To: Design, low-voltage products
Subject: Kick-off, busbar window current transformer, 3200/5 A

Switchboard builders who buy our meters need a measuring transformer for their main incomers. It is slid over the busbar before the bar is bolted up, and feeds a billing meter for years untouched. We expect 20,000 a year.

**Rating.** 3200/5 A, class 0.5S up to 120 % current, 15 VA, security factor 5, to IEC 61869-2. 50 Hz, 0.66 kV, tested at 3 kV for one minute. It carries 3200 A continuously in a 40 °C cubicle, with all three phases loaded.

**Conductors.** Flat copper packs 100 mm wide and 10 to 30 thick, or 80 wide and 20 to 50 thick. Packs of 70 x 60, 60 x 70 and 50 x 80, and cable bundles up to 85 mm, must also pass.

**Room.** Phases stand at 150 mm centres, side by side. Fittings included, we have 85 mm along the bar and 220 mm of height. Mass at most 1.3 kg.

**Mounting.** It must hold itself on the 100 and 80 mm packs, or bolt to a panel with M5 bolts. Either way it stays put when a lead is tugged with 150 N along the bar. Leave provision on the base for a 35 mm rail adapter, to be designed later.

**Wiring.** Copper leads of 1.5 to 4 mm², from either face, with a second place per pole for a shorting link or earth. Covers open by hand with at most 20 N, can't get lost and take a utility's sealing wire. A 12 mm finger must not reach live secondary parts.

**Cost.** EUR 25 for material and labour.

We have winding, moulding, press and assembly shops and a tool room. Regular suppliers cover castings, turned parts, extrusions, potting, rubber, foam, plating and fasteners.

**Design reasoning**

**What 3200 A and 15 VA ask of the ring**

The bar is a primary of one turn, so 5 A out means 640 secondary turns. At 5 A, 15 VA is a burden of 0.6 ohm. A hot winding of about 0.65 ohm adds to it, so the core must support 5 x 1.25 = 6.3 V.

The fitter threads the bar through, so the core need not open. A split core would be handier, but two joints of only 0.02 mm would take about 12 A of magnetising current at 0.55 T. That is 0.4 % of the primary current before the steel takes any. I choose a closed ring of grain-oriented strip.

**Fitting a ring between 100 mm bars and 150 mm centres**

A stepped window follows the packs: 101 x 31, 81 x 51, 71 x 61, 61 x 71 and 51 x 81 mm, with relief for a round of 87. Each pack lies on the stair of its own width, which also limits side play to 1 mm.

I set the case at 140 mm wide, which leaves 10 mm of air between phases. From the centre outward, half the width is spent on window 50.5, wall 1.8, gap 0.8, winding and tapes 5.1, core 4.2, winding and tapes 5.1, gap 0.7 and wall 1.8.

A round ring is easier to wind, but it must clear the corners of the 101 x 31 step. That leaves about 2 mm for steel. To win the area back, the strip would have to be some 42 mm wide, the case 60 deep, and the unit 96 over its feet against the 85 allowed. A rounded square gives 4.2 mm of build at 20 mm width. Its inner corners of R47.7 keep it nearly round for the winder.

The net steel is about 81 mm², so the flux density is 6.3 / (4.44 x 50 x 640 x 81e-6) = 0.55 T. At five times rated current the core would need 2.7 T. The steel saturates near 2 T, which protects the meter.

**Keeping the neighbours' field out**

Bars 150 mm away push stray flux through parts of the ring. I estimate 2.3 T locally with one plain winding, which would saturate it. So the winding is three like sections of 640 turns, each on its third of the ring, joined in parallel. Circulating currents then oppose the stray field, and the estimate falls to 1.2 T.

Each section is 0.8 mm enamelled copper. Together they have 1.5 mm², so 5 A is 3.3 A/mm². The 1,920 turns lie in five layers. Each layer needs 384 x 0.88 = 338 mm, and the innermost path offers about 357. Moulded caps and tape keep the wire off the strip's edges.

**A shell that closes without screws or resin**

Potting would fix the ring and seal the seam. But about 200 cm³ of free space at 1.6 g/cm³ adds 0.3 kg and takes the unit to 1.4 kg, over the limit. It also adds resin and curing time to a EUR 25 product.

Instead, two halves meet at mid-depth and are welded ultrasonically. Each has its lip and pegs on one side and the rebate and sockets on the other, so both halves are the same part and one mould serves. Flame-retardant polycarbonate suits this: it is amorphous and carries the vibration over the 19 mm from horn to seam. The 3 mm lap lengthens the path through the joint. Four foam pads, squeezed from 1.5 to 1.0 mm, and ribs hollowed to the ring's section hold the ring.

**Gripping the bar from outside the window**

A 150 N tug needs 750 N of grip at a friction of 0.2, counting only the case's side of the bar. Four M3 screws at 250 N give 1,000 N. They stand two on each face, to steady the unit against tilting.

Each screw runs in a nut held in a ledge on the face. A standard M3 hexagon nut would bear on the slotted plastic shelf with about 20 MPa. A 6.7 mm square plate nut brings that to 9 MPa. A moulded tip on the screw's end has a 5 mm land, which slips on the bar while the screw turns.

The pull passes through the face under the ledge, where a decorative groove leaves only 1.2 mm of wall. A band inside brings this to about 2.9 mm in the middle. Thickened knees back the upper corners of the widest step.

The screws are 70 mm long. The tip reaches down to 65.4 mm above the base, and a 100 x 10 or 80 x 20 pack has its top at 67.5. To press a 5 mm bar on the lowest stair, a screw would have to be 98 mm long and would stand 226 mm high when raised, over the 220 allowed.

**Two poles under sealed flaps**

Each pole is a tinned brass plate with two M4 screws, one toward each face. A lead can enter from either side, and the second screw takes the link or earth. The plate's ends sit in slots of both halves, which take the 1.2 Nm tightening torque.

A loose cover would get lost, so each flap hinges on moulded pins trapped when the halves close. It is polyamide, tough enough for a thin latch, and does not weld to polycarbonate. A fingernail lip releases it. Openings in flap and case take the sealing wire.

**Feet and rail**

Four stamped feet of S700MC steel press into slots at the corners of the base. With only two, at opposite corners, one foot would take the whole lift of a tugged lead: up to 690 MPa, where plain S355 yields at 355. Each foot has an open 6 mm slot for an M5 bolt. Two dovetail grooves, 42 mm apart, wait for the rail adapter.

**Making 20,000 a year**

Case halves, flaps, caps and tips are injection moulded. The half is drawn along the window with draft, and one slide forms the ledge's screw holes. Terminals, feet and nuts come off progressive dies, and the pads off a steel-rule die. Core, winding and tapes are wound. Screws, washers and the tips' M3 nuts are bought.

**Order of assembly**

1. Cap, tape, wind, varnish and wrap the ring. Solder its tails to the terminals and run in the terminal screws.
2. Stick pads into both halves. Lay the ring and terminals into the back half.
3. Set the flaps' pins in their seats, close the front half and weld. Test insulation, ratio and polarity.
4. Slide in the plate nuts, run in the clamp screws, lock on the tips and press in the feet.

**Check against the brief**

- Conductors: met. Packs have 1 mm of play, and an 85 mm bundle passes with the tips raised.
- Self-holding on 100 and 80 mm packs: reach met, with 2.1 mm to spare on the thinnest.
- 150 N tug: on the bar, 200 N by friction when new, but missed in the long run, as the case must be expected to crack; the frames described below must first take over the pull, then it is to be tested after creep and with the tipping moment. On the feet, not shown: the pull acts 146 mm up and lifts the two feet of one face with about 150 x 146 / 38 = 580 N, or 290 N each. That is up to 690 / 2 = 345 MPa in each strip's full width against a yield of 700, but the open bolt slot leaves only 3.55 of the 13.1 mm. The stress there has to be worked out, with the bolt's clamping. Whether the slots hold 290 N each is to be tested.
- 150 mm centres: met, 140 wide.
- Length along the bar: met, 74 mm over the feet. Height: met, 198.5 mm with screws fully raised.
- Mass: 1.1 kg calculated as drawn; to be checked with the two frames, for which 0.2 kg is left.
- Ratio: met by turns. Class 0.5S and security factor: to be tested.
- 3 kV: to be tested on every unit.
- Continuous 3200 A: to be tested. I estimate 127 °C in the middle phase, against 155 for class F insulation.
- Leads of 1.5 to 4 mm²: to be tested for grip. Second place per pole: met.
- Flaps: captive and sealable, met. Opening force about 13 N by estimate; to be tested.
- Finger safety of the secondary: not shown. The lead entries narrow from 6.2 to 4.6 mm in height, but the standard 12 mm finger has a tapered tip, and the terminal plate begins 2.65 mm behind the face. The tip's reach has to be worked out and tried with the test finger.
- M5 bolts and rail provision: met; the adapter is still to be designed.
- EUR 25: not costed.

**What I trade away**

The case does not bear 250 N a screw for good. I estimate 13 MPa under the ledge, where polycarbonate bears about 14 for good, and 52 MPa at the window's corner. That is below the yield of 60 but far above those 14, so it must be expected to crack there in service; a test can only show when. A heavy hand can exceed that, so the instructions give 0.2 Nm. Before release, a stainless frame on each face, fixed to the case, must carry the pull from the nuts to the bar's underside, and a clamped unit must be tested on a hot bar. The frame's section, heating and distance from the terminals have to be worked out; it adds mass and cost. The model doesn't have the frames yet.

Holding 120 % current for hours between close neighbours would take about 30 W at 4 K/W, or 160 °C, which is too hot. The lasting rating is 3200 A.

Thin bars on the narrow stairs aren't clamped; there the unit stands on its feet. The clamp screws count as live. The welded unit is replaced, not repaired.

design.py (build123d, millimetres) builds the pieces and their assembly, and ends with product, the parts list, where each made piece names the folder of its shop programs. Its other words: bodies: what moves as one, the first standing still; joins: how the copies of a body hold; joints: a tree, each at 0 in the pose drawn; after: joints that move first; holds_by: the pair that keeps a setting, or hand, or load; stops: copies that meet at the end of a range; followers: pushed along until they touch; order: each copy with the way it comes from, and how far; show: about six seconds of the product at work; comes_out: pulls right out; in_place: wound, tied or threaded where it sits; limbs: a latch, tab or flap that bends as part of its piece; yearly: how many are made in a year; spec: the ratings, loads, sizes and flows of such a product; harnesses: wires and cables with their ends, holds and runs, cut to length.

FILE: design.py
"""Busbar window current transformer, 140/100 frame: 3200/5 A, class 0.5S, 15 VA, 0.66 kV."""
from functools import cache
from math import cos, radians, sin, tan

from build123d import *


# Case. A half is drawn with y up and z from the seam to its face; sizes hold at the seam.
WIDTH, HEIGHT, HALF, HEAD = 140, 155, 19, 104
WALL = 1.8
DRAFT, FINE_DRAFT = 1, 0.5
CORNER, EDGE, BASE_EDGE, ROOT = 2.7, 1.5, 0.5, 0.5
PITCH, GROOVE, GROOVE_DEEP, GROOVE_ROUND = 18.25, 1.3, 0.6, 10.5
CENTRE, SHOULDER = 4 * PITCH, 6 * PITCH
NECK = SHOULDER + (WIDTH - HEAD) / 2
STEPS = (101, 31), (81, 51), (71, 61), (61, 71), (51, 81)  # CT window: bars 100 x 30 to 50 x 80
BORE, STEP_NOSE, STEP_ROOT, WINDOW_EDGE = 87, 1, 0.5, 0.5
BORDER_X, BORDER_FLAT, BORDER_GROOVE = 54, 22.5, 3
FIELD, FIELD_DEEP, HEAD_FIELD_Y, BASE_FIELD_Y = (13, 6), 0.4, 137, 10.5
RAIL_X, RAIL_MOUTH, RAIL_LAND, RAIL_WIDE, RAIL_DEEP = 21, 4, 0.9, 5.6, 2.4  # dovetails for a rail adapter
FOOT_X, FOOT_Y, FOOT_SLOT = 60.5, 2.1, (13.4, 1.8)
TONGUE, FOOT_DEEP = 10, 10.5
LIP, LIP_LONG, LIP_PLAY = 0.85, 3, 0.1  # lapped seam
RIDGE, RIDGE_FLANK = 0.5, 30  # energy director, which melts away until the lip stands on the rebate's floor
POST_AT, PEG_D, PEG_BORE, PEG_LONG, SOCKET_D, PEG_TIGHT = 37.5, 5, 2.8, 5, 7.4, 0.08  # pegs lead the lip in, and fuse with it
RIB, RIB_FROM, RIB_LOW, RING_PLAY = 1.3, 4, 0.4, 0.5  # ribs cradle the ring and back the ledge
BACKING_T, BAND, BAND_SLOPE, KNEE = 1.7, (48, 18), 70, (26, 9)  # a band behind the groove under the ledge, a knee round each upper corner of the widest step

# Terminal head
CHEEK, FLOOR, END_WALL_X, PANEL_X, NOTCH = 2.5, 146, 26.3, 28.3, 18
TERMINAL_X, TERMINAL_TOP = 38.5, 144.2
ENTRY, ENTRY_Y, FUNNEL, FUNNEL_DEEP = (10.3, 4.6), 146.5, (14, 6.2), 1.6
SEAL_HOLE, SEAL_X, SEAL_Y = 2.6, 31.7, 151.5
TIE_Y, TIE_WIDE, TIE_DEEP, TIE_BRIDGE = 142.7, 3, 3.6, (1, 8)  # groove for the sealing wire
TIE_WALL_X, TIE_WALL_Y = HEAD / 2 - TIE_DEEP - WALL, TIE_Y - TIE_WIDE / 2 - WALL
SHELF, SLIP, PASSAGE, SLOT_PLAY, LEAD_IN, LEAD_ANGLE = 1.5, 0.3, 8, 0.2, 0.5, 30  # seat of a terminal
CHANNEL, GUIDE_X, GUIDE_Y = 10.6, (32, 45.6), 150  # two walls guide the washers and hem the lead in; they also stop latch and flap

# Ledge for the clamp screws, which count as at the bar's potential and stand 19 from the terminals; they reach packs 100 x 10 and 80 x 20 upward
SEAT_PITCH, GUSSET, LEDGE_OUT, CLAMP_OUT = 10, 3, 9, 4.5
SEATS, BAY = (-SEAT_PITCH, 0, SEAT_PITCH), SEAT_PITCH - GUSSET
LEDGE_Y, NUT_Y, SHELF_Y, GUSSET_NOSE, GUSSET_TOP = 129.5, 134.4, 137, 138.5, 145.5
SCREW_HOLE, SCREW_THROAT, NUT_SLOT = 3.4, 2.6, 2.5  # the lower shelf's slot is narrowed to keep the screw in
CLAMP_D, CLAMP_PITCH, CLAMP_LONG, CLAMP_HEAD_Y = 3, 0.5, 70, 149
NUT_WIDE, NUT_T, NUT_CORNER = BAY - SLIP, 1.9, 1  # square plate nut: 250 N is 9 MPa on the shelf
TIP_D, TIP_T, TIP_BOSS, TIP_HIGH = 8.6, 3.6, 6, 5
TIP_DEEP, TIP_LAND, TIP_RELIEF = 3.4, 5, 0.3  # the small land slips on the bar at 0.13 Nm, long before the locked thread
HEX_FLATS, HEX_HIGH = 5.5, 2.4  # ISO 4032 M3, moulded into the tip, where it spreads the screw's thrust

# Flap, drawn about its pins with x toward the end of the head
PIN_X, PIN_Y, PIN_D, PIN_LONG, PIN_PLAY, PIN_SEAT = 48.5, 152, 2.4, 1.8, 0.15, 1.6
THROAT = 1.4  # the notch over each pin is narrowed, so that a sealed flap can't be prised out
FLAP_T, FLAP_TOP, FLAP_BACK, FLAP_EDGE, SKIRT, EAR = 1.6, 3.5, 3, 2, 2.5, 1.6
FLAP_WIDE = 2 * (HALF - CHEEK - SLIP)
FLAP_LONG, FLAP_UNDER = PIN_X - PANEL_X - 2 * SLIP, PIN_Y + FLAP_TOP - FLAP_T
FLAP_HOLE, FLAP_HOLE_X, FLAP_HOLE_Y, NICK, NICK_AT = 4, 33, 11.3, (5, 1.4), 3
NAIL_LIP, LATCH_WIDE = 1, 16
LATCH_X, LATCH_T, LATCH_LONG = NAIL_LIP - FLAP_LONG, 0.7, 7.6
BARB, BARB_Z, BARB_RAMP = 0.8, -4.8, 25  # the ramp lets go at about 13 N under the lip
BARB_TOP = BARB_Z + BARB / tan(radians(BARB_RAMP))
CATCH_X, CATCH_Y, CATCH_LAND, CATCH_RAMP = PIN_X + LATCH_X - SLIP, 148.5, 0.3, 4.3
REST_X, REST_OUT, REST_T = (34, 45.5), 1.6, 1.5

# Ring: a well rounded square, whose straight limbs use the whole room beside the window
# 5 A through the burden's 0.6 ohm and the hot winding's 0.65 takes 6.3 V, which is 0.55 T in the core
CORE_FLAT, CORE_R, CORE_BUILD, CORE_WIDE = 21, 47.7, 4.2, 20
CAP, CAP_ROUND, TAPE = 1.1, 0.8, 0.2
# Three like sections in parallel, each on its third of the ring, cancel the field of the neighbouring bars
PRIMARY_AMPS, SECONDARY_AMPS, SECTIONS = 3200, 5, 3
TURNS, WIRE = PRIMARY_AMPS // SECONDARY_AMPS, 0.8
BUILD = 4.7  # five crossing layers of 0.88 over the enamel, film between them, and their bow
LAYERS = 0, TAPE, TAPE + BUILD, 2 * TAPE + BUILD  # over the capped core: bare, taped, wound, wrapped
VENT, SLEEVE, TAIL_GAP, TAIL_X = 0.5, 2, (18, 5), 3
CORE_MID = CORE_FLAT / 2 + CORE_R + CORE_BUILD / 2
PAD, PAD_CORNER = (10, 30, 1.5), 1  # squeezed by a third

# Terminal, for leads of 1.5 to 4 mm2
PLATE, PLATE_T, PLATE_CORNER = (12, 2 * (HALF - CHEEK) - SLIP), 1.52, 0.8
WAIST, PLATE_TOOTH = (2.5, 7), 12  # the waist keeps the brass 8 along the seam from the sealing wire
TAG, TAG_HOLE, TAG_HOLE_X = (21, 5.5), 2, -17.5
SCREW_D, SCREW_PITCH, SCREW_LONG, SCREW_NECK, SCREW_Y, COLLAR = 4, 0.7, 8, 3.3, 9, 1
WASHER, WASHER_T, WASHER_EDGE, WASHER_BORE, WAVE_D, WAVE_T = 10, 1, 0.7, 3.6, 8, 0.5
SLOT_TOP, SLOT_FLOOR, SLOT_HALF = TERMINAL_TOP + SLOT_PLAY, TERMINAL_TOP - PLATE_T - SLOT_PLAY, PLATE[0] / 2 + SLOT_PLAY

# Foot, with an open slot for an M5 panel bolt; one stands at each corner, so that two share the lift when a lead is tugged
STRIP, FOOT_OUT, FOOT_CORNER, BOLT_SLOT, BOLT_OUT = 1.52, 18, 1, 6, 11
FOOT_WIDE = FOOT_SLOT[0] - SLIP
TEETH, TOOTH_LONG, BITE = (3.5, 6.5), 2, 0.2  # barbs on the tongue's edges, which bite into the slot
CRANK_AT, CRANK_ANGLE, CRANK_R = 0.5, 20, 2.3
CRANK_SLOPE = (FOOT_Y - STRIP / 2 - (2 * CRANK_R + STRIP) * (1 - cos(radians(CRANK_ANGLE)))) / sin(radians(CRANK_ANGLE))


def drafted(sketch, start, end, angle=DRAFT):
    """The sketch's faces, run from z = start to z = end and narrowing on the way."""
    neutral = Plane((0, 0, start), z_dir=(0, 0, end - start))
    prisms = [Solid.extrude(Pos(Z=start) * face, (0, 0, end - start)) for face in sketch.faces()]
    return [p.draft(p.faces().sort_by(Axis.Z)[1:-1], neutral, angle) for p in prisms]


def patch(x0, x1, y0, y1, mode=Mode.ADD):
    """A rectangle between its edges, in the open sketch."""
    Polygon((x0, y0), (x1, y0), (x1, y1), (x0, y1), align=None, mode=mode)


def sides(x, y):
    return Locations((x, y), (-x, y))


def outline(inset=0):
    with BuildSketch() as s:
        Polygon((0, 0), (WIDTH / 2, 0), (WIDTH / 2, SHOULDER), (HEAD / 2, NECK), (HEAD / 2, HEIGHT), (0, HEIGHT), align=None)
        mirror(about=Plane.YZ)
        fillet([v for v in s.vertices() if v.Y > 1 and abs(v.Y - NECK) > 1], CORNER)
        if inset:
            offset(amount=-inset, kind=Kind.INTERSECTION)
    return s.sketch


def window(grown=0):
    with BuildSketch() as s:
        Circle(BORE / 2 + grown)
        Rectangle(STEPS[-1][0], 2 * BORE, mode=Mode.INTERSECT)
        for wide, high in STEPS:
            RectangleRounded(wide + 2 * grown, high + 2 * grown, STEP_ROOT + grown)
        if not grown:
            noses = [(a[0], b[1]) for a, b in zip(STEPS[1:], STEPS)]
            fillet([v for v in s.vertices() if (round(2 * abs(v.X), 3), round(2 * abs(v.Y), 3)) in noses], STEP_NOSE)
    return Pos(0, CENTRE) * s.sketch


def seam(inset):
    """What lies further in than inset from the outside, along the lapped stretches of the seam."""
    with BuildSketch() as s:
        add(outline(inset))
        add(window(inset), mode=Mode.SUBTRACT)
        with sides(RAIL_X, 0):
            Rectangle(RAIL_WIDE + 2 * (WALL + inset), 2 * (RAIL_DEEP + WALL + inset), mode=Mode.SUBTRACT)
        with BuildSketch(mode=Mode.SUBTRACT):  # the lap turns up between each terminal and the sealing wire
            patch(END_WALL_X - WALL - inset, TIE_WALL_X - WALL + LIP + inset, TIE_WALL_Y - inset, HEIGHT)
            patch(END_WALL_X, HEAD / 2, FLOOR - inset, HEIGHT)
            patch(TIE_WALL_X + WALL - inset, HEAD / 2, TIE_WALL_Y + WALL - inset, HEIGHT)
            mirror(about=Plane.YZ)
    return s.sketch


def ring_plan(grown):
    """The core seen along the bar, grown inside and out."""
    with BuildSketch() as s:
        for radius, mode in (CORE_R + CORE_BUILD + grown, Mode.ADD), (CORE_R - grown, Mode.SUBTRACT):
            RectangleRounded(CORE_FLAT + 2 * radius, CORE_FLAT + 2 * radius, radius, mode=mode)
    return s.sketch


def posts(side, d):
    """Two circles between the window and the ring's corners: pegs on the right, sockets on the left."""
    with BuildSketch() as s:
        with Locations((side * POST_AT, CENTRE + POST_AT), (side * POST_AT, CENTRE - POST_AT)):
            Circle(d / 2)
    return s.sketch


def ledge():
    """Four gussets with three seats between them, each for a nut and its screw."""
    wide, nose = 3 * SEAT_PITCH + GUSSET, HALF + LEDGE_OUT
    with BuildPart() as p:
        with BuildSketch(mode=Mode.PRIVATE) as block:
            patch(-wide / 2, wide / 2, LEDGE_Y, GUSSET_TOP)
        add(drafted(block.sketch, HALF, nose))
        split(bisect_by=Plane((0, GUSSET_TOP - 0.2, HALF), z_dir=(0, -LEDGE_OUT, GUSSET_NOSE - GUSSET_TOP)))
        # Each bay runs back to the face; the pocket under it ends where it stops the nut in line with the screw
        for bottom, top, deep in (SHELF_Y, HEIGHT, CLAMP_OUT), (NUT_Y - NUT_SLOT, NUT_Y, BAY / 2):
            with BuildSketch(mode=Mode.PRIVATE) as bays:
                with Locations(*[(x, 0) for x in SEATS]):
                    patch(-BAY / 2, BAY / 2, bottom, top)
            add(drafted(bays.sketch, HALF + CLAMP_OUT, HALF + CLAMP_OUT - deep, FINE_DRAFT), mode=Mode.SUBTRACT)
            add(drafted(bays.sketch, HALF + CLAMP_OUT, nose, -FINE_DRAFT), mode=Mode.SUBTRACT)
        for bottom, top, slot in (NUT_Y - 1, SHELF_Y + 1, SCREW_HOLE), (LEDGE_Y - 1, NUT_Y - 1, SCREW_THROAT):
            with BuildSketch(Plane.XZ.offset(-top)):
                with Locations(*[(x, HALF + CLAMP_OUT) for x in SEATS]):
                    Trapezoid(slot, LEDGE_OUT, 90 + FINE_DRAFT, align=(Align.CENTER, Align.MIN))
            extrude(amount=top - bottom, mode=Mode.SUBTRACT)
    return p.part


def clamp_holes(top):
    """The three screw holes of the ledge, up to y = top."""
    with BuildPart() as p:
        with BuildSketch(Plane.XZ.offset(-top)):
            with Locations(*[(x, HALF + CLAMP_OUT) for x in SEATS]):
                Circle(SCREW_HOLE / 2)
        extrude(amount=top - LEDGE_Y + 0.5)
    return p.part


@cache
def case_outside():
    """A half as a solid block, with all that is formed from the side of its face."""
    lean = HALF * tan(radians(DRAFT))
    with BuildPart() as p:
        add(drafted(outline(), 0, HALF))
        fillet([e for e in p.faces().sort_by(Axis.Z)[-1].edges() if e.center().Y > 1], EDGE)
        fillet([e for e in p.faces().sort_by(Axis.Y)[0].edges() if e.center().Z > 1], BASE_EDGE)
        add(drafted(window(), 0, HALF, -DRAFT), mode=Mode.SUBTRACT)
        fillet(p.faces().sort_by(Axis.Z)[-1].inner_wires()[0].edges(), WINDOW_EDGE)

        # Grooves across the face and round its edges, and the border of the window
        levels = [k * PITCH for k in range(1, 8)]
        with BuildSketch(mode=Mode.PRIVATE) as returns:
            for y in levels:
                x = min(WIDTH / 2, HEAD / 2 + max(0, NECK - y - GROOVE / 2)) - lean - GROOVE_DEEP
                patch(x, x + 4, y - GROOVE / 2, y + GROOVE / 2)
            mirror(about=Plane.YZ)
        add(drafted(returns.sketch, HALF - GROOVE_DEEP, HALF - GROOVE_ROUND), mode=Mode.SUBTRACT)
        high = 3 * PITCH - GROOVE / 2
        with BuildSketch(Plane.XY.offset(HALF)):
            with Locations(*[(0, y) for y in levels]):
                Rectangle(WIDTH, GROOVE)
            with Locations((0, CENTRE)):
                for grown, mode in (BORDER_GROOVE, Mode.ADD), (0, Mode.SUBTRACT):
                    x, flat = BORDER_X + grown, BORDER_FLAT + grown * tan(radians(22.5))
                    quarter = [(x, flat), (x + flat - high, high)]
                    half = quarter + [(-u, v) for u, v in quarter[::-1]]
                    Polygon(*half, *[(-u, -v) for u, v in half], align=None, mode=mode)
        extrude(amount=-GROOVE_DEEP, mode=Mode.SUBTRACT)
        with BuildSketch(Plane.XY.offset(HALF)):
            with Locations((TERMINAL_X, HEAD_FIELD_Y), (-TERMINAL_X, HEAD_FIELD_Y), (0, BASE_FIELD_Y)):
                RectangleRounded(*FIELD, 1)
        extrude(amount=-FIELD_DEEP, mode=Mode.SUBTRACT)

        # Flared wire entries, sealing holes, and the grooves that pass under a bridge at the seam
        for x in TERMINAL_X, -TERMINAL_X:
            for size, deep in (FUNNEL, 0), (ENTRY, FUNNEL_DEEP):
                with BuildSketch(Plane((x, ENTRY_Y, HALF - deep))):
                    Rectangle(*size)
            loft(mode=Mode.SUBTRACT)
        with BuildSketch(mode=Mode.PRIVATE) as entries:
            with sides(TERMINAL_X, ENTRY_Y):
                Rectangle(*ENTRY)
        add(drafted(entries.sketch, HALF - FUNNEL_DEEP, HALF - CHEEK), mode=Mode.SUBTRACT)
        with BuildSketch(mode=Mode.PRIVATE) as holes:
            with sides(SEAL_X, SEAL_Y):
                Rectangle(SEAL_HOLE, SEAL_HOLE)
        add(drafted(holes.sketch, HALF, HALF - CHEEK), mode=Mode.SUBTRACT)
        with BuildSketch(mode=Mode.PRIVATE) as tie:
            with sides(HEAD / 2, TIE_Y):
                RectangleRounded(2 * TIE_DEEP, TIE_WIDE, 1.2)
        add(drafted(tie.sketch, HALF, TIE_BRIDGE[1] / 2, FINE_DRAFT), mode=Mode.SUBTRACT)
        with BuildSketch(mode=Mode.PRIVATE) as eye:
            with sides(HEAD / 2 - (TIE_DEEP + TIE_BRIDGE[0]) / 2, TIE_Y):
                Circle((TIE_DEEP - TIE_BRIDGE[0]) / 2 - SLIP)
        add(drafted(eye.sketch, TIE_BRIDGE[1] / 2, 0), mode=Mode.SUBTRACT)

        # Base: slots for the feet, dovetails for the rail adapter
        with BuildSketch(Plane.YZ.offset(FOOT_X), Plane.YZ.offset(-FOOT_X)):
            with Locations((FOOT_Y, HALF)):
                Trapezoid(FOOT_SLOT[1], FOOT_DEEP, 90 - FINE_DRAFT, rotation=180, align=(Align.CENTER, Align.MIN))
        extrude(amount=FOOT_SLOT[0] / 2, both=True, mode=Mode.SUBTRACT)
        with BuildSketch(mode=Mode.PRIVATE) as rail:
            with sides(RAIL_X, 0):
                half = [(RAIL_MOUTH / 2, -1), (RAIL_MOUTH / 2, RAIL_LAND), (RAIL_WIDE / 2, RAIL_DEEP)]
                Polygon(*half, *[(-x, y) for x, y in half[::-1]], align=None)
        add(drafted(rail.sketch, HALF, 0, FINE_DRAFT), mode=Mode.SUBTRACT)
        add(ledge())
    return p.part


def ring_room():
    """The section of the room for the ring at the seam, window included."""
    with BuildSketch(mode=Mode.PRIVATE) as head:
        patch(END_WALL_X - WALL, HEAD / 2, SLOT_TOP, HEIGHT)
        patch(TERMINAL_X - SLOT_HALF - WALL, HEAD / 2, SLOT_FLOOR - SHELF, SLOT_TOP)
        patch(TIE_WALL_X, HEAD / 2, TIE_WALL_Y, SLOT_TOP)
        mirror(about=Plane.YZ)
    with BuildSketch() as s:
        add(outline(WALL))
        add(head.sketch, mode=Mode.SUBTRACT)
        with sides(RAIL_X, 0):
            RectangleRounded(RAIL_WIDE + 2 * SHELF, 2 * (RAIL_DEEP + SHELF), 1.5, mode=Mode.SUBTRACT)
    return s.sketch


def terminal_room():
    """The right-hand chamber, open to the top and the end, with the terminal's slot and the flap's catch."""
    beyond = 3
    with BuildPart() as p:
        with BuildSketch(mode=Mode.PRIVATE) as room:
            patch(END_WALL_X, HEAD / 2 + beyond, FLOOR, HEIGHT + beyond)
            patch(*GUIDE_X, FLOOR, GUIDE_Y, Mode.SUBTRACT)
            patch(TERMINAL_X - CHANNEL / 2, TERMINAL_X + CHANNEL / 2, SLOT_TOP, GUIDE_Y)
            patch(TERMINAL_X - SLOT_HALF, TERMINAL_X + SLOT_HALF, SLOT_FLOOR, SLOT_TOP)
            patch(TERMINAL_X - PASSAGE / 2, TERMINAL_X + PASSAGE / 2, SLOT_FLOOR - beyond, SLOT_FLOOR)
            patch(END_WALL_X, PANEL_X, HEIGHT - WALL, HEIGHT + beyond, Mode.SUBTRACT)
            Polygon((END_WALL_X, CATCH_Y), (CATCH_X, CATCH_Y), (CATCH_X, CATCH_Y + CATCH_LAND), (END_WALL_X, CATCH_Y + CATCH_RAMP),
                    align=None, mode=Mode.SUBTRACT)
        add(drafted(room.sketch, 0, HALF - CHEEK, FINE_DRAFT))
        with BuildSketch(mode=Mode.PRIVATE) as mouth:
            patch(TERMINAL_X - SLOT_HALF - LEAD_IN, TERMINAL_X + SLOT_HALF + LEAD_IN, SLOT_FLOOR - LEAD_IN, SLOT_TOP + LEAD_IN)
        add(drafted(mouth.sketch, 0, 2 * LEAD_IN, LEAD_ANGLE))
        with BuildSketch(mode=Mode.PRIVATE) as notch:
            patch(END_WALL_X, PANEL_X + 1, HEIGHT - WALL - 1, HEIGHT + beyond)
        add(drafted(notch.sketch, 0, NOTCH / 2, FINE_DRAFT))
        with BuildSketch(mode=Mode.PRIVATE) as tag_room:
            patch(PANEL_X, TERMINAL_X, SLOT_FLOOR - beyond, SLOT_TOP)
        add(drafted(tag_room.sketch, 0, TAG[1] / 2 + PLATE_CORNER + SLIP, FINE_DRAFT))
        # On the cheek: the rib that the flap lands on, and the seat of its pin
        with BuildSketch(Plane.XY.offset(HALF - CHEEK)):
            patch(*REST_X, FLAP_UNDER - REST_T, FLAP_UNDER)
        extrude(amount=-REST_OUT, mode=Mode.SUBTRACT)
        with BuildSketch(Plane.XY.offset(HALF - CHEEK)):
            with Locations((PIN_X, PIN_Y)):
                Circle(PIN_D / 2 + PIN_PLAY)
                Rectangle(THROAT, 2 * beyond, align=(Align.CENTER, Align.MIN))
        extrude(amount=PIN_SEAT)
    return p.part


def cradle():
    """Two ribs from base to top, hollowed to the ring's section."""
    wide = CORE_BUILD + 2 * (LAYERS[-1] + RING_PLAY)
    with BuildPart() as p:
        with BuildSketch(mode=Mode.PRIVATE) as ribs:
            with sides(SEAT_PITCH, HEIGHT / 2):
                Rectangle(RIB, HEIGHT)
        add(drafted(ribs.sketch, HALF - WALL, RIB_FROM, FINE_DRAFT))
        with BuildSketch(Plane.YZ) as s:
            with Locations((CENTRE - CORE_MID, 0), (CENTRE + CORE_MID, 0)):
                Trapezoid(wide, HALF - WALL - RIB_LOW, 90 - FINE_DRAFT, align=(Align.CENTER, Align.MIN))
            fillet(s.vertices().group_by(Axis.Y)[-1], CAP_ROUND + LAYERS[-1])
        extrude(amount=WIDTH, both=True, mode=Mode.SUBTRACT)
    return p.part


def backing():
    """Thickens the face inside, where the clamp screws' pull passes from the ledge into the side limbs; it clears ring and pads."""
    floor, (wide, high) = HALF - WALL, STEPS[0]
    with BuildPart() as p:
        with BuildSketch(mode=Mode.PRIVATE) as band:
            with Locations((0, NECK)):
                Rectangle(*BAND)
        add(drafted(band.sketch, floor, floor - BACKING_T, BAND_SLOPE))
        with BuildSketch(mode=Mode.PRIVATE) as knees:
            with sides(wide / 2, CENTRE + high / 2):
                SlotOverall(*KNEE, rotation=90)
        add(drafted(knees.sketch, floor, floor - BACKING_T))
        add(Pos(0, CENTRE) * ring(LAYERS[-1] + RING_PLAY), mode=Mode.SUBTRACT)
    return p.part


@cache
def case_hollow():
    """All that is formed from the side of the seam."""
    with BuildPart() as p:
        add(drafted(ring_room(), 0, HALF - WALL))
        add(drafted(window(WALL), 0, HALF, -DRAFT), mode=Mode.SUBTRACT)
        fillet(p.faces().sort_by(Axis.Z)[-1].edges(), ROOT)
        with BuildSketch(mode=Mode.PRIVATE) as housings:
            with sides(FOOT_X + 1, FOOT_Y):
                RectangleRounded(FOOT_SLOT[0] + 2 * SHELF + 2, FOOT_SLOT[1] + 2 * SHELF, 1)
        add(drafted(housings.sketch, HALF, HALF - FOOT_DEEP - SHELF, FINE_DRAFT), mode=Mode.SUBTRACT)
        add(cradle(), mode=Mode.SUBTRACT)
        add(backing(), mode=Mode.SUBTRACT)
        for side, d, bore in (1, PEG_D, PEG_BORE), (-1, SOCKET_D, PEG_D - PEG_TIGHT):
            add(drafted(posts(side, d), 0, HALF, -FINE_DRAFT), mode=Mode.SUBTRACT)
            add(drafted(posts(side, bore), 0, HALF - WALL, FINE_DRAFT))
        chamber = terminal_room()
        add([chamber, chamber.mirror(Plane.YZ)])
        with BuildSketch():
            add(seam(WALL - LIP - LIP_PLAY))
            add(posts(-1, 2 * SOCKET_D - PEG_D), mode=Mode.SUBTRACT)
            patch(LIP_PLAY, WIDTH, 0, HEIGHT, Mode.SUBTRACT)
        extrude(amount=LIP_LONG)
    return p.part


def case_lip():
    """Lip and pegs on the right enter rebate and sockets on the left of the other half, so that both halves are alike."""
    with BuildPart() as p:
        add(drafted(posts(1, PEG_D), 0, -PEG_LONG, FINE_DRAFT))
        chamfer(p.edges().group_by(Axis.Z)[0], LEAD_IN)
        add(drafted(posts(1, PEG_BORE), 0, -PEG_LONG, -FINE_DRAFT), mode=Mode.SUBTRACT)
        with BuildSketch() as s:
            add(seam(WALL - LIP))
            add(ring_room() - window(WALL), mode=Mode.SUBTRACT)
            patch(-WIDTH, LIP_PLAY, 0, HEIGHT, Mode.SUBTRACT)
        extrude(amount=-LIP_LONG)
        add(drafted(s.sketch, -LIP_LONG, -LIP_LONG - RIDGE, RIDGE_FLANK))
    return p.part


def make_case_half():
    with BuildPart() as p:
        add(case_outside())
        add(case_hollow(), mode=Mode.SUBTRACT)
        add(case_lip())
        add(clamp_holes(SHELF_Y + 1), mode=Mode.SUBTRACT)
    return p.part


def make_flap():
    under, back = FLAP_TOP - FLAP_T, FLAP_BACK - FLAP_T
    lean, x = tan(radians(DRAFT)), -FLAP_LONG
    with BuildPart() as p:
        # Plate, skirt, ears and pins
        with BuildSketch(Plane.XZ) as s:
            Polygon((x, under), (back, under), (back + (SKIRT + under) * lean, -SKIRT), (FLAP_BACK - SKIRT * lean, -SKIRT),
                    (FLAP_BACK, 0), (FLAP_BACK, FLAP_TOP), (x, FLAP_TOP), align=None)
            fillet(s.vertices().group_by(Axis.Y)[-1].sort_by(Axis.X)[-1], FLAP_EDGE)
            fillet(s.vertices().sort_by_distance((back, under, 0))[0], ROOT)
        extrude(amount=FLAP_WIDE / 2, both=True)
        with Locations(*[(-EAR, side * (FLAP_WIDE - FLAP_T) / 2, under) for side in (1, -1)]):
            Box(EAR + back + 0.5, FLAP_T, EAR + under, align=(Align.MIN, Align.CENTER, Align.MAX))
        with BuildSketch(Plane.YZ):
            Rectangle(FLAP_WIDE, FLAP_TOP, align=(Align.CENTER, Align.MIN))
            Trapezoid(FLAP_WIDE, SKIRT + 1, 90 - DRAFT, rotation=180, align=(Align.CENTER, Align.MIN))
        extrude(amount=FLAP_LONG, both=True, mode=Mode.INTERSECT)
        with Locations(*[(0, side * (FLAP_WIDE + PIN_LONG - 1) / 2) for side in (1, -1)]):
            Cylinder(PIN_D / 2, PIN_LONG + 1, rotation=(90, 0, 0))
        ends = p.edges().group_by(Axis.Y)
        chamfer(ends[0] + ends[-1], SLIP)
        # Latch, set back under a lip for the fingernail; its barb rides off the catch as the lip is lifted
        with BuildPart():
            with BuildSketch(Plane.XZ):
                tip, face = under - LATCH_LONG, LATCH_X
                Polygon((face, under), (face, BARB_TOP), (face - BARB, BARB_Z), (face - BARB, BARB_Z - 0.3), (face, tip),
                        (face + LATCH_T - LATCH_LONG * lean, tip), (face + LATCH_T, under), align=None)
            extrude(amount=LATCH_WIDE / 2, both=True)
            with BuildSketch(Plane.YZ):
                with Locations((0, under)):
                    Trapezoid(LATCH_WIDE, LATCH_LONG, 90 - DRAFT, rotation=180, align=(Align.CENTER, Align.MIN))
            extrude(amount=-2 * FLAP_LONG, mode=Mode.INTERSECT)
        fillet([p.edges().sort_by_distance((u, 0, under))[0] for u in (LATCH_X, LATCH_X + LATCH_T)], ROOT / 2)
        # Openings for the sealing wire, and a nick that marks the lip
        with BuildSketch(Plane.XY.offset(FLAP_TOP)):
            with Locations(*[(FLAP_HOLE_X - PIN_X, side * FLAP_HOLE_Y) for side in (1, -1)]):
                Rectangle(FLAP_HOLE, FLAP_HOLE)
        extrude(amount=-FLAP_T, mode=Mode.SUBTRACT)
        with BuildSketch(Plane.XY.offset(FLAP_TOP)):
            with Locations((x + NICK_AT, 0)):
                SlotOverall(*NICK, rotation=90)
        extrude(amount=-FIELD_DEEP, mode=Mode.SUBTRACT)
    return p.part


@cache
def ring(grown):
    """The capped core with a layer so thick on it."""
    with BuildPart() as p:
        extrude(ring_plan(grown), CORE_WIDE / 2 + CAP + grown, both=True)
        rims = p.edges().group_by(Axis.Z)
        fillet(rims[0] + rims[-1], CAP_ROUND + grown)
    return p.part


def ring_layer(n, opening, start):
    """Tape (1), winding (2) or wrap (3), with an opening in the top limb from y = start outward."""
    with BuildPart() as p:
        add(ring(LAYERS[n]))
        add(ring(LAYERS[n - 1]), mode=Mode.SUBTRACT)
        extrude(Plane.XZ.offset(-start) * opening, -CORE_WIDE, mode=Mode.SUBTRACT)
    return p.part


def make_core():
    with BuildPart() as p:
        extrude(ring_plan(0), CORE_WIDE / 2, both=True)
    return p.part


def make_core_cap():
    """Covers the slit edges of one face of the core, and gives tape and wire round corners."""
    with BuildPart() as p:
        extrude(ring_plan(0), CAP)
        fillet(p.edges().group_by(Axis.Z)[-1], CAP_ROUND)
    return p.part


def make_core_tape():
    return ring_layer(1, Circle(VENT / 2), CORE_MID)


def make_winding():
    return ring_layer(2, Circle(SLEEVE / 2), CORE_MID)


def make_outer_wrap():
    return ring_layer(3, SlotOverall(*TAIL_GAP), CORE_MID + BUILD / 2)  # the tape binds the tails down and is led round them


def make_pad():
    with BuildPart() as p:
        with BuildSketch():
            RectangleRounded(PAD[0], PAD[1], PAD_CORNER)
        extrude(amount=PAD[2])
    return p.part


def barb(edge, slot, y):
    """A barb on a right edge, which bites into the wall of a slot so wide; it goes in toward +y."""
    return [(edge, y), (slot / 2 + BITE, y + BITE), (edge, y + TOOTH_LONG)]


def terminal_outline():
    """Corners with their radii: a plate with a waist, four barbs and a solder tag."""
    x, y, r = PLATE[0] / 2, PLATE[1] / 2, PLATE_CORNER
    tooth = [(u, v, 0) for u, v in barb(x, 2 * SLOT_HALF - BITE, PLATE_TOOTH)]
    half = [(x - WAIST[0], WAIST[1] / 2, r), (x, WAIST[1] / 2, r), *tooth, (x, y, r), (-x, y, r),
            *[(-u, v, 0) for u, v, _ in tooth[::-1]], (-x, TAG[1] / 2, r), (-TAG[0], TAG[1] / 2, r)]
    return half + [(u, -v, radius) for u, v, radius in half[::-1]]


def make_terminal():
    """Two drawn collars on its underside are tapped M4."""
    with BuildPart() as p:
        with BuildSketch() as s:
            Polygon(*[(x, y) for x, y, _ in terminal_outline()], align=None)
            fillet([s.vertices().sort_by_distance((x, y, 0))[0] for x, y, radius in terminal_outline() if radius], PLATE_CORNER)
            with Locations((TAG_HOLE_X, 0)):
                Circle(TAG_HOLE / 2, mode=Mode.SUBTRACT)
        extrude(amount=-PLATE_T)
        with Locations((0, SCREW_Y), (0, -SCREW_Y)):
            Cylinder((SCREW_D + PLATE_T) / 2, PLATE_T + COLLAR, align=(Align.CENTER, Align.CENTER, Align.MAX))
            Hole(SCREW_D / 2)
    return p.part


def make_foot():
    """The tongue lies toward +y from the case's face; the cranked toe lies on the panel."""
    with BuildPart() as p:
        with BuildSketch(Plane.YZ):
            with BuildLine():
                tongue = Line((TONGUE, FOOT_Y), (-CRANK_AT, FOOT_Y))
                down = JernArc(tongue @ 1, tongue % 1, CRANK_R + STRIP / 2, CRANK_ANGLE)
                ramp = Line(down @ 1, down @ 1 + (down % 1) * CRANK_SLOPE)
                level = JernArc(ramp @ 1, ramp % 1, CRANK_R + STRIP / 2, -CRANK_ANGLE)
                Line(level @ 1, (-FOOT_OUT, STRIP / 2))
                offset(amount=STRIP / 2)
            make_face()
        extrude(amount=FOOT_WIDE, both=True)
        with BuildSketch() as plan:
            patch(-FOOT_WIDE / 2, FOOT_WIDE / 2, -FOOT_OUT, TONGUE)
            with Locations((FOOT_WIDE / 2, -BOLT_OUT)):
                SlotCenterToCenter(FOOT_WIDE, BOLT_SLOT, mode=Mode.SUBTRACT)
            fillet([v for v in plan.vertices() if abs(v.X) > 1], FOOT_CORNER)
            for y in TEETH:
                tooth = barb(FOOT_WIDE / 2, FOOT_SLOT[0], y)
                Polygon(*tooth, *[(-u, v) for u, v in tooth[::-1]], align=None)
        extrude(amount=2 * FOOT_Y, mode=Mode.INTERSECT)
    return p.part


def make_tip_nut():
    with BuildPart() as p:
        with BuildSketch():
            RegularPolygon(HEX_FLATS / 2, 6, major_radius=False)
            Circle(CLAMP_D / 2, mode=Mode.SUBTRACT)
        extrude(amount=HEX_HIGH)
    return p.part


def make_tip():
    """Insulating cap; its nut and the screw's end bear on z = 0."""
    face = TIP_DEEP - TIP_HIGH
    with BuildPart() as p:
        with BuildSketch(Plane.XZ) as s:
            Polygon((0, face), (TIP_LAND / 2, face), (TIP_D / 2, face + TIP_RELIEF), (TIP_D / 2, face + TIP_T), (TIP_BOSS / 2, TIP_DEEP),
                    (SCREW_HOLE / 2, TIP_DEEP), (SCREW_HOLE / 2, 0), (0, 0), align=None)
            fillet(s.vertices().group_by(Axis.X)[-1].sort_by(Axis.Y)[0], ROOT)
        revolve(axis=Axis.Z)
        add(make_tip_nut(), mode=Mode.SUBTRACT)
    return p.part


def pan_screw(d, long, head, high):
    """ISO 7045."""
    with BuildPart() as p:
        Cylinder(head / 2, high, align=(Align.CENTER, Align.CENTER, Align.MIN))
        fillet(p.edges().sort_by(Axis.Z)[-1], high / 2)
        Cylinder(d / 2, long, align=(Align.CENTER, Align.CENTER, Align.MAX))
        with BuildSketch(Plane.XY.offset(high)):
            Rectangle(0.9 * d, 0.22 * d)
            Rectangle(0.22 * d, 0.9 * d)
        extrude(amount=-0.6 * high, mode=Mode.SUBTRACT)
    return p.part


def make_clamp_screw():
    return pan_screw(CLAMP_D, CLAMP_LONG, 5.6, 2.4)


def make_terminal_screw():
    """Its thread is rolled after the washers are on, which leaves them captive on the neck."""
    with BuildPart() as p:
        add(pan_screw(SCREW_D, SCREW_LONG, 8, 3.1))
        with BuildSketch():
            Circle(SCREW_D)
            Circle(SCREW_NECK / 2, mode=Mode.SUBTRACT)
        extrude(amount=-WASHER_T - WAVE_T, mode=Mode.SUBTRACT)
    return p.part


def make_clamp_nut():
    with BuildPart() as p:
        with BuildSketch():
            RectangleRounded(NUT_WIDE, NUT_WIDE, NUT_CORNER)
            Circle(CLAMP_D / 2, mode=Mode.SUBTRACT)
        extrude(amount=NUT_T)
    return p.part


def make_washer():
    """Square clamp plate; its two turned-down edges stand on z = 0 and keep the lead beside the shank."""
    with BuildPart() as p:
        with BuildSketch(Plane.XZ) as s:
            patch(-WASHER / 2, WASHER / 2, 0, WASHER_EDGE + WASHER_T)
            fillet(s.vertices().group_by(Axis.Y)[-1], WASHER_T)
            Trapezoid(WASHER - WASHER_T, WASHER_EDGE, 60, align=(Align.CENTER, Align.MIN), mode=Mode.SUBTRACT)
        extrude(amount=WASHER / 2, both=True)
        Hole(WASHER_BORE / 2)
    return p.part


def make_wave_washer():
    """As it lies pressed flat."""
    with BuildPart() as p:
        with BuildSketch():
            Circle(WAVE_D / 2)
            Circle(WASHER_BORE / 2, mode=Mode.SUBTRACT)
        extrude(amount=WAVE_T)
    return p.part


TURNED = [Rot(Z=0), Rot(Z=180)]  # front and right; back and left
UPRIGHT = Rot(X=90)
RING = Pos(Z=CENTRE) * UPRIGHT
CLAMPS = [turn * Pos(x, -HALF - CLAMP_OUT) for turn in TURNED for x in (-SEAT_PITCH, SEAT_PITCH)]
SCREWS = [turn * Pos(TERMINAL_X, y, TERMINAL_TOP) for turn in TURNED for y in (-SCREW_Y, SCREW_Y)]

if __name__ == "__main__":
    half, flap, pad, terminal, foot, tip = make_case_half(), make_flap(), make_pad(), make_terminal(), make_foot(), make_tip()
    clamp_screw, nut, screw, washer, wave = make_clamp_screw(), make_clamp_nut(), make_terminal_screw(), make_washer(), make_wave_washer()
    cap, tip_nut = make_core_cap(), make_tip_nut()
    assembly = Compound(children=[
        *[turn * UPRIGHT * half for turn in TURNED],  # Case half
        *[turn * Pos(PIN_X, 0, PIN_Y) * flap for turn in TURNED],  # Flap
        RING * make_core(),  # Core-1
        *[turn * RING * Pos(Z=CORE_WIDE / 2) * cap for turn in TURNED],  # Core cap
        RING * make_core_tape(),  # Core tape-1
        RING * make_winding(),  # Winding-1
        RING * make_outer_wrap(),  # Outer wrap-1
        *[turn * UPRIGHT * Pos(x, CENTRE, HALF - WALL - PAD[2]) * pad for turn in TURNED for x in (-CORE_MID, CORE_MID)],  # Pad
        *[turn * Pos(TERMINAL_X, 0, TERMINAL_TOP) * terminal for turn in TURNED],  # Terminal
        *[place * washer for place in SCREWS],  # Washer
        *[place * Pos(Z=WASHER_EDGE + WASHER_T) * wave for place in SCREWS],  # Wave washer
        *[place * Pos(Z=WASHER_EDGE + WASHER_T + WAVE_T) * screw for place in SCREWS],  # Terminal screw
        *[place * Pos(Z=NUT_Y - NUT_T) * nut for place in CLAMPS],  # Clamp nut
        *[place * Pos(Z=CLAMP_HEAD_Y) * clamp_screw for place in CLAMPS],  # Clamp screw
        *[place * Pos(Z=CLAMP_HEAD_Y - CLAMP_LONG) * tip for place in CLAMPS],  # Tip
        *[place * Pos(Z=CLAMP_HEAD_Y - CLAMP_LONG) * tip_nut for place in CLAMPS],  # Tip nut
        *[turn * Pos(x, -HALF) * foot for turn in TURNED for x in (-FOOT_X, FOOT_X)],  # Foot
    ])

FOUR, ENDS = range(1, 5), ((1, 1), (2, -1))  # copy numbers; number and side of the head's ends
FLAP_OPEN, LATCH_BENT = 95, 11
CLAMP_UP = -360 * (LEDGE_Y - CLAMP_HEAD_Y + CLAMP_LONG - TIP_DEEP) / CLAMP_PITCH
CLAMP_DOWN = 360 * (CLAMP_HEAD_Y - SHELF_Y) / CLAMP_PITCH
SCREW_OPEN, SCREW_OUT = 360 * 2.5 / SCREW_PITCH, 360 * SCREW_LONG / SCREW_PITCH
RING_TOP = CENTRE + CORE_MID + CORE_BUILD / 2 + LAYERS[2]
WIRE_CLAMP = {"bought": f"terminal screw M{SCREW_D} x {SCREW_LONG} with captive wave washer and square clamp washer", "material": "steel", "finish": "zinc steel"}
UP, DOWN, FRONT, BACK = [0, 0, 1], [0, 0, -1], [0, -1, 0], [0, 1, 0]

product = {
    "name": "Busbar window current transformer 140/100, 3200/5 A",
    "yearly": 20000,
    "pieces": {
        "Case half": {"folder": "case_half", "material": "PC V0", "finish": "#d2d4d2 plastic"},  # with 10 % glass fibre
        "Flap": {"folder": "flap", "material": "PA6 V0", "finish": "#f8402f plastic"},
        "Core": {"folder": "core", "material": "grain-oriented electrical steel", "finish": "steel"},
        "Core cap": {"folder": "core_cap", "material": "PA6-GF30 V0", "finish": "black plastic"},
        "Core tape": {"folder": "core_tape", "material": "insulation winding", "finish": "white plastic"},  # class F glass and polyester tape, as is the wrap
        "Winding": {"folder": "winding", "material": "copper winding", "finish": "copper"},
        "Outer wrap": {"folder": "outer_wrap", "material": "insulation winding", "finish": "#d9c36a plastic"},
        "Pad": {"folder": "pad", "material": "foam", "finish": "black foam"},  # silicone foam, for the winding's heat
        "Terminal": {"folder": "terminal", "material": "brass C260", "finish": "tin"},
        "Foot": {"folder": "foot", "material": "structural steel S700MC", "finish": "zinc steel"},
        "Tip": {"folder": "tip", "material": "PA6-GF30 V0", "finish": "white plastic"},
        "Clamp nut": {"folder": "clamp_nut", "material": "steel DC01", "finish": "yellow zinc"},
        "Terminal screw": {**WIRE_CLAMP, "grams": 1.7,
                           "threads": [{"male": True, "d": SCREW_D, "pitch": SCREW_PITCH, "from": [0, 0, -WASHER_T - WAVE_T], "to": [0, 0, -SCREW_LONG]}]},
        "Washer": {**WIRE_CLAMP, "grams": 0.8},
        "Wave washer": {**WIRE_CLAMP, "grams": 0.2},
        "Clamp screw": {"bought": f"extra-long pan head machine screw M{CLAMP_D} x {CLAMP_LONG}", "material": "steel", "finish": "yellow zinc", "grams": 3.4,
                        "threads": [{"male": True, "d": CLAMP_D, "pitch": CLAMP_PITCH, "from": [0, 0, 0], "to": [0, 0, -CLAMP_LONG]}]},
        "Tip nut": {"bought": f"ISO4032 M{CLAMP_D}"},
    },
    "bodies": {
        "case": ["Case half-1", "Case half-2"],
        **{f"flap {n}": [f"Flap-{n}"] for n, _ in ENDS},
        **{f"clamp {n}": [f"Clamp screw-{n}", f"Tip-{n}", f"Tip nut-{n}"] for n in FOUR},
        **{f"screw {n}": [f"Terminal screw-{n}", f"Wave washer-{n}"] for n in FOUR},
        **{f"washer {n}": [f"Washer-{n}"] for n in FOUR},
    },
    "joins": [
        ["Case half-1", "Case half-2", "weld"],  # ultrasonic, far field, along the lap and at the pegs; the ridge is drawn unmelted
        *[[f"Core cap-{n}", "Core-1", "glue"] for n, _ in ENDS],  # tacked with varnish, then taped down
        ["Core tape-1", "Core-1", "glue"], ["Winding-1", "Core tape-1", "glue"],  # wound tight and bound by the varnish
        ["Outer wrap-1", "Winding-1", "glue"],  # self-adhesive
        *[[f"Pad-{n}", other, "glue"] for n in FOUR for other in (f"Case half-{(n + 1) // 2}", "Outer wrap-1")],  # self-adhesive on both faces
        *[[f"Foot-{n}", f"Case half-{(n + 1) // 2}", "press"] for n in FOUR],  # the barbs bite into the slot
        *[[f"Terminal-{n}", f"Case half-{m}", "press"] for n, _ in ENDS for m, _ in ENDS],  # likewise
        *[[f"Tip-{n}", f"Tip nut-{n}", "overmould"] for n in FOUR],
        *[[f"Tip nut-{n}", f"Clamp screw-{n}", "glue"] for n in FOUR],  # high-strength threadlocker
    ],
    "joints": [
        *[{"name": f"flap {n}", "type": "hinge", "on": "case", "moves": f"flap {n}", "at": [side * PIN_X, 0, PIN_Y], "axis": [0, side, 0],
           "range": [0, FLAP_OPEN], "after": {f"latch {n}": LATCH_BENT}, "holds_by": [f"latch {n}", "Case half-1"]} for n, side in ENDS],
        *[{"name": f"clamp {n}", "type": "screw", "on": "case", "moves": f"clamp {n}", "at": list((place * Pos(Z=NUT_Y)).position), "axis": DOWN,
           "pitch": CLAMP_PITCH, "range": [CLAMP_UP, CLAMP_DOWN]} for n, place in zip(FOUR, CLAMPS)],
        *[{"name": f"screw {n}", "type": "screw", "on": "case", "moves": f"screw {n}", "at": list(place.position), "axis": UP,
           "pitch": SCREW_PITCH, "range": [0, SCREW_OUT], "comes_out": True, "after": {f"latch {(n + 1) // 2}": LATCH_BENT, f"flap {(n + 1) // 2}": FLAP_OPEN}}
          for n, place in zip(FOUR, SCREWS)],
        *[{"name": f"washer {n}", "type": "slide", "on": "case", "moves": f"washer {n}", "at": list(place.position), "axis": UP,
           "range": [0, SCREW_LONG], "comes_out": True} for n, place in zip(FOUR, SCREWS)],
    ],
    "followers": [{"joint": f"washer {n}", "between": [f"Washer-{n}", f"Terminal screw-{n}"], "toward": -1} for n in FOUR],  # it hangs on the thread's shoulder
    "limbs": [{"name": f"latch {n}", "of": f"Flap-{n}", "at": [side * (PIN_X + LATCH_X + LATCH_T / 2), 0, FLAP_UNDER], "axis": [0, -side, 0], "range": [0, LATCH_BENT],
               "box": [[LATCH_X - 2, -NOTCH / 2, -LATCH_LONG], [LATCH_X + 2, NOTCH / 2, FLAP_TOP - FLAP_T - 0.1]]} for n, side in ENDS],
    "stops": [
        *[{"joint": f"flap {n}", "at": at, "between": [f"Flap-{n}", "Case half-1"]} for n, _ in ENDS for at in (0, FLAP_OPEN)],
        *[{"joint": f"clamp {n}", "at": at, "between": [f"{piece}-{n}", f"Case half-{(n + 1) // 2}"]}
          for n in FOUR for at, piece in ((CLAMP_UP, "Tip"), (CLAMP_DOWN, "Clamp screw"))],
        *[{"joint": f"washer {n}", "at": 0, "between": [f"Washer-{n}", f"Terminal-{(n + 1) // 2}"]} for n in FOUR],
    ],
    "harnesses": [  # stranded tails, soldered to the three starts and the three finishes under the wrap
        {"name": f"Tail S{n}", "after": "Terminal-2",
         "ends": {"coil": {"on": "Winding-1", "by": "lead", "at": [side * TAIL_X, 0, RING_TOP], "out": [side, 0, 1]},
                  "tag": {"on": f"Terminal-{n}", "by": "solder", "at": [side * (TERMINAL_X + TAG_HOLE_X), 0, TERMINAL_TOP], "out": [-side, 0, 1]}},
         "runs": [{"via": ["coil", 21, "tag"], "cover": "white sleeve"}],
         "wires": [[f"S{n}", "coil.1", "tag.1", "AWG16 PTFE white", SECONDARY_AMPS]]} for n, side in ENDS],
    "order": [
        {"group": "ring", "steps": [
            {"put": ["Core-1"]}, {"put": ["Core cap-1"], "from": FRONT, "travel": 5}, {"put": ["Core cap-2"], "from": BACK, "travel": 5},
            *[{"put": [f"{layer}-1"], "in_place": "wound"} for layer in ("Core tape", "Winding", "Outer wrap")],
            {"put": ["Terminal-1", "Terminal-2"], "from": UP, "travel": 10},  # soldered away from the case, they hang on their tails
            *[{"put": [f"Terminal screw-{n}", f"Wave washer-{n}", f"Washer-{n}"], "from": UP, "travel": 15} for n in FOUR]]},
        {"group": "front", "steps": [{"put": ["Case half-1"]}, {"put": ["Pad-1", "Pad-2"], "from": BACK, "travel": 25}]},
        {"put": ["Case half-2"]},
        {"put": ["Pad-3", "Pad-4"], "from": FRONT, "travel": 25},
        {"put": ["@ring"], "from": FRONT, "travel": 40},
        {"put": ["Flap-1", "Flap-2"], "from": FRONT, "travel": 40},
        {"put": ["@front"], "from": FRONT, "travel": 25},
        {"put": ["Clamp nut-1", "Clamp nut-2"], "from": FRONT, "travel": 12},
        {"put": ["Clamp nut-3", "Clamp nut-4"], "from": BACK, "travel": 12},
        {"put": [f"Clamp screw-{n}" for n in FOUR], "from": UP, "travel": 80},
        *[{"group": f"tip {n}", "steps": [{"put": [f"Tip nut-{n}"]}, {"put": [f"Tip-{n}"], "from": DOWN, "travel": 5}]} for n in FOUR],  # in the mould
        *[{"put": [f"@tip {n}"], "from": DOWN, "travel": 8} for n in FOUR],  # screwed on until the screw's end meets the floor
        {"put": ["Foot-1", "Foot-2"], "from": FRONT, "travel": 15},
        {"put": ["Foot-3", "Foot-4"], "from": BACK, "travel": 15},
    ],
    "show": [
        {"move": {f"clamp {n}": CLAMP_UP / 2 for n in FOUR}, "seconds": 0.8},
        {"move": {f"clamp {n}": CLAMP_DOWN for n in FOUR}, "seconds": 1.2},
        {"move": {f"latch {n}": LATCH_BENT for n, _ in ENDS}, "seconds": 0.3},
        {"move": {f"flap {n}": FLAP_OPEN for n, _ in ENDS}, "seconds": 1},
        {"move": {f"screw {n}": SCREW_OPEN for n in FOUR}, "seconds": 0.8},
        {"move": {f"screw {n}": 0 for n in FOUR}, "seconds": 0.8},
        {"move": {f"flap {n}": 0 for n, _ in ENDS}, "seconds": 1},
        {"move": {f"latch {n}": 0 for n, _ in ENDS}, "seconds": 0.3},
    ],
    "spec": {"volts": 660, "amps": PRIMARY_AMPS, "hz": 50, "ka": 50, "watts_lost": 16, "cooling": "AN", "grams": 1100,
             "ip": 20,  # of the secondary; the bar and its clamp screws are bare
             "size": [WIDTH, None, HEIGHT], "mates": [["Case half-1", "CT window 100", [0, -HALF, CENTRE], FRONT]],
             "loads": [*[{"on": f"Tip-{n}", "newtons": 250, "way": UP} for n in FOUR], {"joint": "screw 1", "newton_metres": 1.2}]},
}
